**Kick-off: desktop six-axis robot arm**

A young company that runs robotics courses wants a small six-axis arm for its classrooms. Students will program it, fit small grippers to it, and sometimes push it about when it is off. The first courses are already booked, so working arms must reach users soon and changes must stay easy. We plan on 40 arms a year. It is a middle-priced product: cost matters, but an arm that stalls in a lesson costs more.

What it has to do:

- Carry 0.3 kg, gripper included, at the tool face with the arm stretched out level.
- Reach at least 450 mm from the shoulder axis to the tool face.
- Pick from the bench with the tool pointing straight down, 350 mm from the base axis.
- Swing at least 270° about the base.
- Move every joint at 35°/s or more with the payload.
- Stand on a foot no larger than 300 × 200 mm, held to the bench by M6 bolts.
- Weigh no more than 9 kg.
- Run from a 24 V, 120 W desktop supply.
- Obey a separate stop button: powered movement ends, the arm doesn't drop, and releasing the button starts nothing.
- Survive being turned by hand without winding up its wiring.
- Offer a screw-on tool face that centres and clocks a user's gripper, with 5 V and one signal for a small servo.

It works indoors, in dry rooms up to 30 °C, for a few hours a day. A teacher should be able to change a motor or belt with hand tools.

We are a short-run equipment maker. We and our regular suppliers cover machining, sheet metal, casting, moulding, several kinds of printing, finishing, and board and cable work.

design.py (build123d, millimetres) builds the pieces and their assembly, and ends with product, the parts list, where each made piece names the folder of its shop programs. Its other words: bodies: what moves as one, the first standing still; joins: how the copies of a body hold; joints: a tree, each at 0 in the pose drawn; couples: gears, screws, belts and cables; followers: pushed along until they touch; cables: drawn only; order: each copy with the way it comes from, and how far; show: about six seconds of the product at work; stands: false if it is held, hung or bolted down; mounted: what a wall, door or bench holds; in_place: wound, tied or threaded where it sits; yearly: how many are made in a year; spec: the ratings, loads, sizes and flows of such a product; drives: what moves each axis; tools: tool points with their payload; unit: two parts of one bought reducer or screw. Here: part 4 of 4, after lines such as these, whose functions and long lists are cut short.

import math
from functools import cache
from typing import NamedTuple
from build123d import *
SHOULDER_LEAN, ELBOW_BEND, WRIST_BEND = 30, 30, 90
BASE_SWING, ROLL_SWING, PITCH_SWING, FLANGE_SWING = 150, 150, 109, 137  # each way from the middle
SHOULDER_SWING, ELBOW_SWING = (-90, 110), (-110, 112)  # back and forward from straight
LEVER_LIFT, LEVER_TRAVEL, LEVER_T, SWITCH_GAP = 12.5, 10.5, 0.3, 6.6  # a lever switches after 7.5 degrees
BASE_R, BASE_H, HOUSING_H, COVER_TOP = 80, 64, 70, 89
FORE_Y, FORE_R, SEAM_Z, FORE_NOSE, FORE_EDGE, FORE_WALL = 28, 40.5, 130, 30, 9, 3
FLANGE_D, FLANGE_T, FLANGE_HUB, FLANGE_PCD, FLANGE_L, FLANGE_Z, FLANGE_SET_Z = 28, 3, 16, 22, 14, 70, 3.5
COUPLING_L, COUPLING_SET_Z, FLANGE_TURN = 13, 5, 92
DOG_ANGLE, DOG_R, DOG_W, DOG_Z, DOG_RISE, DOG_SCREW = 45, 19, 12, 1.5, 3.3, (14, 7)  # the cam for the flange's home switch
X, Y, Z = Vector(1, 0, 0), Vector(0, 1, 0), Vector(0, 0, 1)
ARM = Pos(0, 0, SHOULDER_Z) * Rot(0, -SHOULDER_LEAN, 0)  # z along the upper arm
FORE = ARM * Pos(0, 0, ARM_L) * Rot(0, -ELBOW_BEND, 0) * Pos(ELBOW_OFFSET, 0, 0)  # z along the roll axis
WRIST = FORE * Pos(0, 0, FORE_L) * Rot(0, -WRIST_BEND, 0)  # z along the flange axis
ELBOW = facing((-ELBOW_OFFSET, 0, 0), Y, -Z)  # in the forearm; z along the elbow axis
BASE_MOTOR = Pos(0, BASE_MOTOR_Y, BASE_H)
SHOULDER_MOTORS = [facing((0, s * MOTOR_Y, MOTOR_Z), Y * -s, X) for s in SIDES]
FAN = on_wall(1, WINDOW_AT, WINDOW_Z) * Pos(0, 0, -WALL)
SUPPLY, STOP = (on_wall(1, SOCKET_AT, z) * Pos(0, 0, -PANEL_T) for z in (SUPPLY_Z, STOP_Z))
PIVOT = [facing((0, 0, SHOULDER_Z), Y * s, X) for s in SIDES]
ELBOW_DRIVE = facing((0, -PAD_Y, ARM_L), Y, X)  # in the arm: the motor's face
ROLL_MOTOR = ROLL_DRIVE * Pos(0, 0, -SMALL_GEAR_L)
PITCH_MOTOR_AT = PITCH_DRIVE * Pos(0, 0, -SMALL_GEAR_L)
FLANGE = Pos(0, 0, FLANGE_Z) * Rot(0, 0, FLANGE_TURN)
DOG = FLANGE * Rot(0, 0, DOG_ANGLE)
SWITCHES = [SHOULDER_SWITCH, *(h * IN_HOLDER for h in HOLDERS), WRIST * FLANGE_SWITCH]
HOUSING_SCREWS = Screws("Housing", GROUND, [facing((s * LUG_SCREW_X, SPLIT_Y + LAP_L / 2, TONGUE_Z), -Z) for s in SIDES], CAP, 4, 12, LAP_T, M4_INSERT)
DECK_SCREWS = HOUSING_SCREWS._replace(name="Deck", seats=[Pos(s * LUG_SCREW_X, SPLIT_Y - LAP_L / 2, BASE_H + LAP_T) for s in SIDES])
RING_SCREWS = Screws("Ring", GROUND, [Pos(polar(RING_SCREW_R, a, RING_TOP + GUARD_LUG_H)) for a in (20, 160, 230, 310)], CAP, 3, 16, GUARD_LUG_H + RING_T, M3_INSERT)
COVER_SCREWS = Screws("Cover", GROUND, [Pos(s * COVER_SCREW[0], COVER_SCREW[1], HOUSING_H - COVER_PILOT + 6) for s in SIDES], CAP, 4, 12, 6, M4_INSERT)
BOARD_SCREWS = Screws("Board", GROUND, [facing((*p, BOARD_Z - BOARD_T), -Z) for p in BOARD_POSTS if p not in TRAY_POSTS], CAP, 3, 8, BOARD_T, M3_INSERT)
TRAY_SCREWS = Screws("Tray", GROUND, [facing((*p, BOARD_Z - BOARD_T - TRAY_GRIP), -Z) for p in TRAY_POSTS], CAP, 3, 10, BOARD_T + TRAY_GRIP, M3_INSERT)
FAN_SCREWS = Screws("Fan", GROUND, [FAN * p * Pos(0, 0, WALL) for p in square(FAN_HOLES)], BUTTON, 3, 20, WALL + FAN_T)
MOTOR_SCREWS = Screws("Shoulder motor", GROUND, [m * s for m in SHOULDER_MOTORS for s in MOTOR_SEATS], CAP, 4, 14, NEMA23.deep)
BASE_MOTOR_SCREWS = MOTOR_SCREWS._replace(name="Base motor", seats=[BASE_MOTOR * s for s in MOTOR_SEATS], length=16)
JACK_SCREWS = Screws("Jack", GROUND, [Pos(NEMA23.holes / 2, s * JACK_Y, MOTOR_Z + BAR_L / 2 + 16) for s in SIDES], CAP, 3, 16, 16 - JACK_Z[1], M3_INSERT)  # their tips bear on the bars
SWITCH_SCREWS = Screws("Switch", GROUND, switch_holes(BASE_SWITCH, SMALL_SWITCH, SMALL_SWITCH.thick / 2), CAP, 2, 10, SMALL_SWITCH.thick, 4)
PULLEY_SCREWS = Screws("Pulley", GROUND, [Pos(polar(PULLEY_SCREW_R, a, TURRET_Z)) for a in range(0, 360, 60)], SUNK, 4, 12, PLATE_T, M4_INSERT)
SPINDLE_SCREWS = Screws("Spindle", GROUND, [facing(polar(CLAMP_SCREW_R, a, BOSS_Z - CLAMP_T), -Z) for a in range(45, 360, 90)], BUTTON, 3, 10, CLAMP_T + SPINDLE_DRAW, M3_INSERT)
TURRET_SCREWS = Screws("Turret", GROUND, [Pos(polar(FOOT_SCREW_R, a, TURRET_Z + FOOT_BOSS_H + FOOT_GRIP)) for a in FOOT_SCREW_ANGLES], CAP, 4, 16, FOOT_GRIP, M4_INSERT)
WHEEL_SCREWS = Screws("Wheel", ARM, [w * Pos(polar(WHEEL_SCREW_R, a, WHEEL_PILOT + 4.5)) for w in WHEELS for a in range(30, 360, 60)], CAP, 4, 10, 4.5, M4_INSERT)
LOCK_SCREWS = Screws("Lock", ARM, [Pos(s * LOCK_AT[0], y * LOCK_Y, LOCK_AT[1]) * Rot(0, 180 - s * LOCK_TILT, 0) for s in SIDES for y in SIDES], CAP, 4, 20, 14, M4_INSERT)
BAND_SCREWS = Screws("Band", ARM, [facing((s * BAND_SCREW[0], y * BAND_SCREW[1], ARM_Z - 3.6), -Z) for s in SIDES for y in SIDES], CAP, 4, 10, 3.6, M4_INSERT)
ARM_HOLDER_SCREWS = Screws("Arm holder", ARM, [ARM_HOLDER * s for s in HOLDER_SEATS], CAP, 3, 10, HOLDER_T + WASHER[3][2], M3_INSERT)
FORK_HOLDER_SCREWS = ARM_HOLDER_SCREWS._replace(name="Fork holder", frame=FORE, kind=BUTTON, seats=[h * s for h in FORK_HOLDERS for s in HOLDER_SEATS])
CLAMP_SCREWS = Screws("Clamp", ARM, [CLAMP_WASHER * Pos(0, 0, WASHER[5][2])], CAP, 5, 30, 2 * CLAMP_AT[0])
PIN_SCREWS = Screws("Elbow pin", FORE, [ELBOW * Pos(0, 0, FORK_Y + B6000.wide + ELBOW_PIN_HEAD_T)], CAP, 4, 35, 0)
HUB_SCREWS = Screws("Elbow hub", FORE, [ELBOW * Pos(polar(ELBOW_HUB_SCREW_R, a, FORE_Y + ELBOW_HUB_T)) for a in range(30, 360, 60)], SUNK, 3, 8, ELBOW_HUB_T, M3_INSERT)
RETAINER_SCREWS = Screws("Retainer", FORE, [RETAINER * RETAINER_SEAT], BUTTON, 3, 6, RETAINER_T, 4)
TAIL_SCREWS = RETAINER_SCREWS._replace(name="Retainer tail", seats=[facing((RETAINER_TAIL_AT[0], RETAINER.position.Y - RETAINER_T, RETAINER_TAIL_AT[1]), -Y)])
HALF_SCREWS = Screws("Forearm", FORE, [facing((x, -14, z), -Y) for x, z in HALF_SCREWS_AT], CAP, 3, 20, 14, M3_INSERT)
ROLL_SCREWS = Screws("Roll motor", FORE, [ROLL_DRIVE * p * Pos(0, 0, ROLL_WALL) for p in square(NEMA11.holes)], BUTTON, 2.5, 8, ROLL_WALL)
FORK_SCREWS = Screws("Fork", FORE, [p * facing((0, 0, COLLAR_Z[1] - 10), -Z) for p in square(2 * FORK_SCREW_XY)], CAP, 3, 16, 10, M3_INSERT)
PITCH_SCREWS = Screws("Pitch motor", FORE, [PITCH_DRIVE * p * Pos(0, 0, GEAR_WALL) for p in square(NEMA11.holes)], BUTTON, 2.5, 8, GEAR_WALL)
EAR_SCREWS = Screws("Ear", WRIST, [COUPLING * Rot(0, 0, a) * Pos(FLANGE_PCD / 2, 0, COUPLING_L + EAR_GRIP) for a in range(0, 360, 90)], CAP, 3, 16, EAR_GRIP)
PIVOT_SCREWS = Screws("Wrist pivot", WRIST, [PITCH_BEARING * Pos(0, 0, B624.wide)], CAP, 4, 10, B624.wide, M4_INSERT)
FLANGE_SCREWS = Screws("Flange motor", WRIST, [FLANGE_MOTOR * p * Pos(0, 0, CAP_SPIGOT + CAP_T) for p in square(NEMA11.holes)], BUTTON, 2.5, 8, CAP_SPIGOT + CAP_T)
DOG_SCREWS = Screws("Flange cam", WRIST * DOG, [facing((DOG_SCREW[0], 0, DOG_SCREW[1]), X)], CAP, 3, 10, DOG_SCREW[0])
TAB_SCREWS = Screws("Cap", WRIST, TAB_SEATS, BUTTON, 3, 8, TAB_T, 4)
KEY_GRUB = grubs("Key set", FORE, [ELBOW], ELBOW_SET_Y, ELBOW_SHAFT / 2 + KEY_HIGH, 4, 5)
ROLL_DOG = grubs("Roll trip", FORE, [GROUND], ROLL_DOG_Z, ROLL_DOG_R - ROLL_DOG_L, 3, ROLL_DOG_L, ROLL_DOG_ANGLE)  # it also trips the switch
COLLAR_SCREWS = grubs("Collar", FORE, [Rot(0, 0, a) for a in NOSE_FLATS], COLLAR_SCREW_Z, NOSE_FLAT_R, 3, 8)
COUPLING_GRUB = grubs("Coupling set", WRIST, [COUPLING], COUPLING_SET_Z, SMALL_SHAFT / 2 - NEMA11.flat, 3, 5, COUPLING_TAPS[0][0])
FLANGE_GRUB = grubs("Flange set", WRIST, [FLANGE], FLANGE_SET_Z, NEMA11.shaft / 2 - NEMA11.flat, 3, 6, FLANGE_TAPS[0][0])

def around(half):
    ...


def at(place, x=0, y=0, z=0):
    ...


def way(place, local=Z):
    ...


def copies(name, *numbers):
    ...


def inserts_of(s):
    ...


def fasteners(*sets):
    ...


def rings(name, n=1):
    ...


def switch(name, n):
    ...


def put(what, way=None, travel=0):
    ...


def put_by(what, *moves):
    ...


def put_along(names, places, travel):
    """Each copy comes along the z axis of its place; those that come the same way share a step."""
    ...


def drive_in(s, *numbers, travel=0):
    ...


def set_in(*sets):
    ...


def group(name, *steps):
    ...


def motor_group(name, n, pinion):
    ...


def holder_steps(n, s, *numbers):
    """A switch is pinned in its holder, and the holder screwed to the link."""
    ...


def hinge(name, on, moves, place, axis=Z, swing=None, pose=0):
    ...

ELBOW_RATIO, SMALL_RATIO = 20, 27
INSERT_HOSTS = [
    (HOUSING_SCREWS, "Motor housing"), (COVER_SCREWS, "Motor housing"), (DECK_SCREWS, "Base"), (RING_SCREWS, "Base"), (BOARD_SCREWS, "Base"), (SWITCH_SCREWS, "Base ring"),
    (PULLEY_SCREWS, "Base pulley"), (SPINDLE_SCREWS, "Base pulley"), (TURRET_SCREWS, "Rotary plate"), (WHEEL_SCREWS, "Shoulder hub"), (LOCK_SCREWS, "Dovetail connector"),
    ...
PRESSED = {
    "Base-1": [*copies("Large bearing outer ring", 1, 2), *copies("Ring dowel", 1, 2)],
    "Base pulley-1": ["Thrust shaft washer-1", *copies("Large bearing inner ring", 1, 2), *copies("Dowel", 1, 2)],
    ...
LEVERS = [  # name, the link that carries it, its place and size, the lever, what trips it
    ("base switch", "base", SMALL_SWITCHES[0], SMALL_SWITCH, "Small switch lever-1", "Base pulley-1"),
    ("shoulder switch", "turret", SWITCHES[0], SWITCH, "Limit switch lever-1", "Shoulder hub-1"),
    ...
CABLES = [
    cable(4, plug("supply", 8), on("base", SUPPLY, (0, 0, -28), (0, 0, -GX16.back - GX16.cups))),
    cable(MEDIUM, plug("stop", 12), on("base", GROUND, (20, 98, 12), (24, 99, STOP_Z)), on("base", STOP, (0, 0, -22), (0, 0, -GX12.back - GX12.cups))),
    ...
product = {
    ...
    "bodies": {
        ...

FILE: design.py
        "fork": ["Wrist fork-1", "Collar-1", "Collar bush-1", "Roll hub-1", "Roll output-1", *copies("Roll bearing inner ring", 1, 2), "Wrist board-1", "Pitch motor-1", "Pitch gearbox-1", "Pitch bearing outer ring-1",
                 *copies("Switch holder", 2, 3), *copies("Limit switch", 3, 4), *copies("Holder pin", 3, 4, 5, 6), *copies("Holder washer", 3, 4, 5, 6), *copies("Dowel", 5, 6),
                 *fasteners(ROLL_DOG, COLLAR_SCREWS, FORK_SCREWS, FORK_HOLDER_SCREWS, PITCH_SCREWS)],
        "wrist": ["Wrist body-1", "Wrist cap-1", "Wrist coupling-1", "Pitch output-1", "Pitch bearing inner ring-1", "Flange motor-1", "Limit switch-5", *copies("Switch pin", 5, 6),
                  *copies("Ear nut", 1, 2, 3, 4), *fasteners(COUPLING_GRUB, EAR_SCREWS, PIVOT_SCREWS, FLANGE_SCREWS, TAB_SCREWS)],
        "flange": ["Tool flange-1", "Flange motor shaft-1", "Flange cam-1", *fasteners(FLANGE_GRUB, DOG_SCREWS)],
        "elbow motor": ["Elbow sun-1"],
        "roll motor": ["Roll sun-1"],
        "pitch motor": ["Pitch sun-1"],
        **{name: [lever] for name, _, _, _, lever, _ in LEVERS},
    },
    "joins": [
        *[[insert, f"{host}-1", "press"] for s, host in INSERT_HOSTS for insert in inserts_of(s)],  # heat-set: the plastic is melted into their knurls
        *[[part, host, "press"] for host, parts in PRESSED.items() for part in parts],
        ["Elbow gearbox-1", "Upper arm-1", "clamp"],
        ["Large bearing inner ring-3", "Elbow gearbox-1", "glue"],  # bearing-fit compound, which lets go under a puller
    ],
    "joints": [
        hinge("base", "base", "turret", Pos(0, 0, BASE_H), swing=around(BASE_SWING)),
        hinge("shoulder", "turret", "upper arm", ARM, -Y, SHOULDER_SWING, SHOULDER_LEAN),
        hinge("elbow", "upper arm", "forearm", FORE * ELBOW, -Z, ELBOW_SWING, ELBOW_BEND),
        hinge("roll", "forearm", "fork", FORE * Pos(0, 0, SEAM_Z), swing=around(ROLL_SWING)),
        hinge("pitch", "fork", "wrist", WRIST, -Y, around(PITCH_SWING), WRIST_BEND),
        hinge("flange", "wrist", "flange", WRIST * FLANGE, swing=around(FLANGE_SWING), pose=FLANGE_TURN + DOG_ANGLE - 180),
        hinge("base motor", "base", "base motor", BASE_MOTOR),
        hinge("near shoulder motor", "turret", "near shoulder motor", SHOULDER_MOTORS[0]),
        hinge("far shoulder motor", "turret", "far shoulder motor", SHOULDER_MOTORS[1]),
        hinge("elbow motor", "upper arm", "elbow motor", ARM * ELBOW_DRIVE, -Z),
        hinge("roll motor", "forearm", "roll motor", FORE * ROLL_MOTOR),
        hinge("pitch motor", "fork", "pitch motor", FORE * PITCH_MOTOR_AT, -Z),
        *[hinge(name, link, name, place * Pos(*size.hinge), -Z, (0, LEVER_TRAVEL)) for name, link, place, size, _, _ in LEVERS],
    ],
    "couples": [
        {"follows": "base motor", "drive": "base", "between": ["Base pinion-1", "Base pulley-1"], "belt": "Base belt-1"},
        {"follows": "near shoulder motor", "drive": "shoulder", "between": ["Shoulder pinion-1", "Shoulder wheel-1"], "belt": "Shoulder belt-1"},
        {"follows": "far shoulder motor", "drive": "shoulder", "between": ["Shoulder pinion-2", "Shoulder wheel-2"], "belt": "Shoulder belt-2"},
        {"follows": "elbow motor", "drive": "elbow", "ratio": ELBOW_RATIO, "between": ["Elbow sun-1", "Elbow output-1"], "unit": True},
        {"follows": "roll motor", "drive": "roll", "ratio": SMALL_RATIO, "between": ["Roll sun-1", "Roll output-1"], "unit": True},
        {"follows": "pitch motor", "drive": "pitch", "ratio": SMALL_RATIO, "between": ["Pitch sun-1", "Pitch output-1"], "unit": True},
    ],
    "followers": [{"joint": name, "between": [lever, cam], "toward": -1} for name, _, _, _, lever, cam in LEVERS],
    "drives": [  # peak: holding torque after the gearing's losses; rated: what is left of it while the motor turns. The base's current is halved, to what its belt carries
        {"joint": "base", "by": ["Large motor-1", "Large motor shaft-1"], "rated": 2.4, "peak": 5, "speed": 60},
        {"joint": "shoulder", "by": ["Large motor-2", "Large motor shaft-2"], "rated": 9.4, "peak": 11.8, "speed": 40},  # of the pair: Large motor-3 drives it too
        {"joint": "elbow", "by": ["Elbow motor-1", "Elbow sun-1"], "rated": 5.3, "peak": 7.5, "speed": 45},
        {"joint": "roll", "by": ["Roll motor-1", "Roll sun-1"], "rated": 0.85, "peak": 1.2, "speed": 90},
        {"joint": "pitch", "by": ["Pitch motor-1", "Pitch sun-1"], "rated": 0.85, "peak": 1.2, "speed": 90},
        {"joint": "flange", "by": ["Flange motor-1", "Flange motor shaft-1"], "rated": 0.07, "peak": 0.1, "speed": 180},
    ],
    "tools": [{"on": "Tool flange-1", "at": at(WRIST, z=FLANGE_Z + FLANGE_L), "payload_kg": 0.3}],
    # 24 V, 5 A from a desktop supply at the GX16 socket, through a 6.3 A fuse: fan, relays, the drivers of shoulder, elbow, roll and pitch, and a 5 V 1 A converter
    #   for the tool's socket and the Pico, whose 3.3 V feeds the drivers' logic and the switches' pull-ups.
    # Seven TMC5160 drivers of 3 A: A2 base (1.4 A), A3 and A4 the shoulder's two motors (2.8 A each), A5 elbow (1.7 A), A6 roll (0.67 A), each with
    #   four cores to its motor; A7 pitch and A8 flange (0.67 A each) by the fourteen-core cable and the wrist board.
    #   Full current flows while an axis moves; at rest 80% in the shoulder and 70% elsewhere.
    # The shoulder's motors face each other on one step signal, so one winding of the far one is crossed at its socket on the board. Their rotors are
    #   brought into phase once, by microsteps with one driver reversed over SPI; the Pico repeats that count at each start.
    # The stop button, on the GX12 socket, drops two relays and so cuts all six drives: K1 takes the 24 V from base and flange and, by a second pole, the 5 V from the tool's socket,
    #   and K2, with four poles, takes the step lines from shoulder, elbow, roll and pitch, which keep their holding current, so that the arm stays where it is.
    #   A capacitor holds K2 in for about 0.35 s: the Pico sees K1's rail fall, and ramps these four axes to rest in 0.125 s, so that they keep in step.
    #   Releasing the button starts nothing: it only charges K1's rail through 22 ohms. The Pico senses that rail, and on the user's command
    #   pulls in the relays, which then hold themselves.
    # There are no brakes and no encoders. When the supply fails, K3 to K5 short the windings of shoulder and elbow; that gives about 4 N m at the
    #   shoulder, which lowers a folded arm slowly but only slows the fall of a stretched one: the arm is folded down before it is switched off.
    # The switches go to six of the Pico's inputs: base, shoulder, elbow and roll by a pair each; the pitch's two, in series, and the flange's by the
    #   wrist board. Each opens at one end of its axis' travel, the flange's at a home mark within it; the other limits are counted in steps.
    #   Base, roll and flange meet a printed stop past each end, so that neither coasting nor a hand can wind up the harness or a gripper's lead.
    #   Looking for its home mark, the flange may run onto its stop, where 0.1 N m does no harm; it then turns back.
    # The tool's socket, a JST PH in the far side of the fork, gives 5 V at 0.5 A and one signal, as a small gripper servo takes them.
    "cables": CABLES,
    "order": [
        put("Base-1"), *set_in(DECK_SCREWS, RING_SCREWS, BOARD_SCREWS, TRAY_SCREWS), put(copies("Ring dowel", 1, 2), Z, 10),
        put(rings("Large bearing", 1), Z, 10), put(rings("Large bearing", 2), -Z, 45),
        put("Fan-1", way(FAN, -Z), 12), *drive_in(FAN_SCREWS), put(copies("Fan nut", 1, 2, 3, 4), way(FAN, -Z), 6),
        motor_group("base drive", 1, "Base pinion-1"),
        group("tail", put("Motor housing-1"), *set_in(HOUSING_SCREWS, COVER_SCREWS),
              put_by("Stop socket-1", way(STOP, Z * -20), Z * -70), put("Stop socket nut-1", way(STOP), 10), put_by("Supply socket-1", way(SUPPLY, Z * -20), Z * -40), put("Supply socket nut-1", way(SUPPLY), 12),
              put("@base drive", -Z, 90), put(copies("Nut bar", 1, 2), Z, 10), *drive_in(BASE_MOTOR_SCREWS, travel=65)),
        put("@tail", Y, 20), *drive_in(HOUSING_SCREWS), *drive_in(DECK_SCREWS),
        group("ring", put("Base ring-1"), *set_in(SWITCH_SCREWS), put(switch("Small switch", 1), Z, 10), *drive_in(SWITCH_SCREWS)),
        put("@ring", Z, 15), put("Belt guard-1", Z, 20), *drive_in(RING_SCREWS),
        put(["Thrust housing washer-1", "Thrust shaft washer-1"], Z, 25),
        group("spindle", put("Base pulley-1"), *set_in(PULLEY_SCREWS, SPINDLE_SCREWS), put(copies("Dowel", 1, 2), Z, 10)),
        put("@spindle", Z, 50), put("Spindle clamp-1", -Z, 40), *drive_in(SPINDLE_SCREWS),
        {"put": ["Base belt-1"], "in_place": "wound"},  # endless: it is bent over the pinion's flange while the motor is slid forward
        group("plate", put("Rotary plate-1"), *set_in(TURRET_SCREWS)),
        put("@plate", Z, 10), *drive_in(PULLEY_SCREWS), put("Base cover-1", Z, 30), *drive_in(COVER_SCREWS, travel=20),
        motor_group("near drive", 2, "Shoulder pinion-1"), motor_group("far drive", 3, "Shoulder pinion-2"),
        put("Turret-1", Z, 10), *drive_in(TURRET_SCREWS, travel=35), *set_in(JACK_SCREWS),
        put(switch("Limit switch", 1), way(SWITCHES[0], Y), 25), put(copies("Switch pin", 1, 2), -Y, 14),
        put(copies("Nut bar", 3, 4), Y, 10), put("@near drive", -Y, 60), *drive_in(MOTOR_SCREWS, 1, 2, 3, 4, travel=65),
        put(copies("Nut bar", 5, 6), -Y, 10), put("@far drive", Y, 60), *drive_in(MOTOR_SCREWS, 5, 6, 7, 8, travel=65), *drive_in(JACK_SCREWS),
        group("near wheel", put("Shoulder wheel-1"), put(rings("Shoulder bearing", 1), Y, 12)),
        group("far wheel", put("Shoulder wheel-2"), put(rings("Shoulder bearing", 2), -Y, 12)),
        group("hub", put("Shoulder hub-1"), *set_in(WHEEL_SCREWS), put("Dowel-9", -Y, 8), put("Dowel-10", Y, 8), put("Pivot tube-1", Y, 70),
              put("@near wheel", -Y, 10), put("@far wheel", Y, 10), *drive_in(WHEEL_SCREWS)),
        put("@hub", Z, 130), {"put": copies("Shoulder belt", 1, 2), "in_place": "wound"},  # endless: slipped in edgewise between wheel and cheek
        *put_along(copies("Pivot bush", 1, 2), PIVOT, 45), put("Pivot rod-1", -Y, 150), *put_along(copies("Pivot washer", 1, 2), PIVOT, 25), *put_along(copies("Pivot nut", 1, 2), PIVOT, 25),
        group("connector", put("Dovetail connector-1"), *set_in(LOCK_SCREWS)),
        group("arm", put("Upper arm-1"), *set_in(BAND_SCREWS, ARM_HOLDER_SCREWS), put(copies("Dowel", 3, 4), way(ARM, -Z), 8), put(rings("Elbow bearing"), -Y, 90),
              *holder_steps(1, ARM_HOLDER_SCREWS), put("@connector", way(ARM, -Z), 10), *drive_in(BAND_SCREWS, travel=16)),
        put("@arm", -Y, 70), *drive_in(LOCK_SCREWS, travel=30),
        group("roll hub", put("Roll hub-1"), put(rings("Roll bearing", 1), way(FORE), 46), put(rings("Roll bearing", 2), way(FORE), 26)),
        group("roll drive", put(["Roll motor-1", "Roll sun-1", "Roll gearbox-1", "Roll output-1"]), put("@roll hub", way(FORE), 25), *drive_in(ROLL_DOG)),
        group("retainer", put("Bearing retainer-1"), *set_in(TAIL_SCREWS)),
        group("near half", put("Forearm near half-1"), *set_in(RETAINER_SCREWS), put(rings("Large bearing", 3), Y, 30), put("@retainer", Y, 25), *drive_in(RETAINER_SCREWS), *drive_in(TAIL_SCREWS, travel=15),
              put(switch("Small switch", 2), Y, 30), put(copies("Switch pin", 3, 4), way(FORE), 24)),
        group("forearm", put("Forearm far half-1"), *set_in(HUB_SCREWS, HALF_SCREWS), put(copies("Dowel", 7, 8), -Y, 8), put("Elbow hub-1", Y, 32), *drive_in(HUB_SCREWS),
              put("@roll drive", -Y, 30), put("@near half", -Y, 30), *drive_in(HALF_SCREWS, travel=36), *drive_in(ROLL_SCREWS, travel=36)),
        put("@forearm", way(ARM), 90), put(["Elbow motor-1", "Elbow sun-1", "Elbow gearbox-1", "Elbow output-1"], -Y, 70),
        put("Elbow pin-1", Y, 35), *drive_in(PIN_SCREWS, travel=45), *drive_in(KEY_GRUB),
        put("Clamp nut-1", way(ARM, X), 28), put("Clamp washer-1", way(ARM, -X), 28), *drive_in(CLAMP_SCREWS, travel=50),

        group("end", put("Wrist cap-1"), put(["Flange motor-1", "Flange motor shaft-1"], way(WRIST, -Z), 25), *drive_in(FLANGE_SCREWS), put("Tool flange-1", way(WRIST), 16),
              *drive_in(FLANGE_GRUB), put("Flange cam-1", way(WRIST * DOG, X), 10), *drive_in(DOG_SCREWS, travel=16)),
        group("body", put("Wrist body-1"), *set_in(PIVOT_SCREWS, TAB_SCREWS), put(switch("Limit switch", 5), way(WRIST), 25), put(copies("Switch pin", 5, 6), way(WRIST, X), 14)),
        group("collar", put("Collar-1"), put("Collar bush-1", way(FORE), 20)),
        group("wrist", put("Wrist fork-1"), *set_in(FORK_SCREWS, FORK_HOLDER_SCREWS), put(copies("Dowel", 5, 6), way(FORE, -Z), 8), put(rings("Pitch bearing"), -Y, 55),
              *holder_steps(2, FORK_HOLDER_SCREWS, 1, 2), *holder_steps(3, FORK_HOLDER_SCREWS, 3, 4),
              put(["Pitch motor-1", "Pitch sun-1", "Pitch gearbox-1", "Pitch output-1"], -Y, 35), *drive_in(PITCH_SCREWS, travel=50),
              put_by("Wrist coupling-1", Y * (COUPLING_L + 1), way(FORE, Z * 40)), *drive_in(COUPLING_GRUB),
              put(copies("Ear nut", 1, 3), way(FORE), 40), put(copies("Ear nut", 2, 4), way(FORE, X), 40), put("@body", way(WRIST), 50), *drive_in(EAR_SCREWS, travel=35), *drive_in(PIVOT_SCREWS),
              put("@end", way(WRIST), 45), *drive_in(TAB_SCREWS),
              put("Wrist board-1", way(FORE, -Z), 32), put("@collar", way(FORE, -Z), 10), *drive_in(FORK_SCREWS, travel=22)),
        put("@wrist", way(FORE), 22), *drive_in(COLLAR_SCREWS, travel=30),
        put("Controller board-1", -Z, 35), *drive_in(BOARD_SCREWS), put("Cable tray-1", -Z, 35), *drive_in(TRAY_SCREWS, travel=40),
    ],
    "show": [
        {"move": {"base": -50, "shoulder": 25, "elbow": 40, "pitch": -35}, "seconds": 1.4},
        {"move": {"shoulder": -10, "elbow": 35, "pitch": -45, "flange": -90}, "seconds": 1},
        {"move": {"base": 25, "roll": 75, "pitch": -80, "flange": 0}, "seconds": 1.3},
        {"move": {"base": 100, "shoulder": 25, "elbow": 40, "roll": 0, "pitch": -35, "flange": 120}, "seconds": 1.4},
        {"move": {"base": 0, "shoulder": 0, "elbow": 0, "pitch": 0, "flange": 0}, "seconds": 1.7},
    ],
    "spec": {"grams": 7700, "volts": 24, "watts": 120},
    "stands": False,
    "mounted": ["Base-1", "Motor housing-1"],  # by four M6 bolts through the posts; unbolted and tipped, it opens its board, fuse and base motor
}
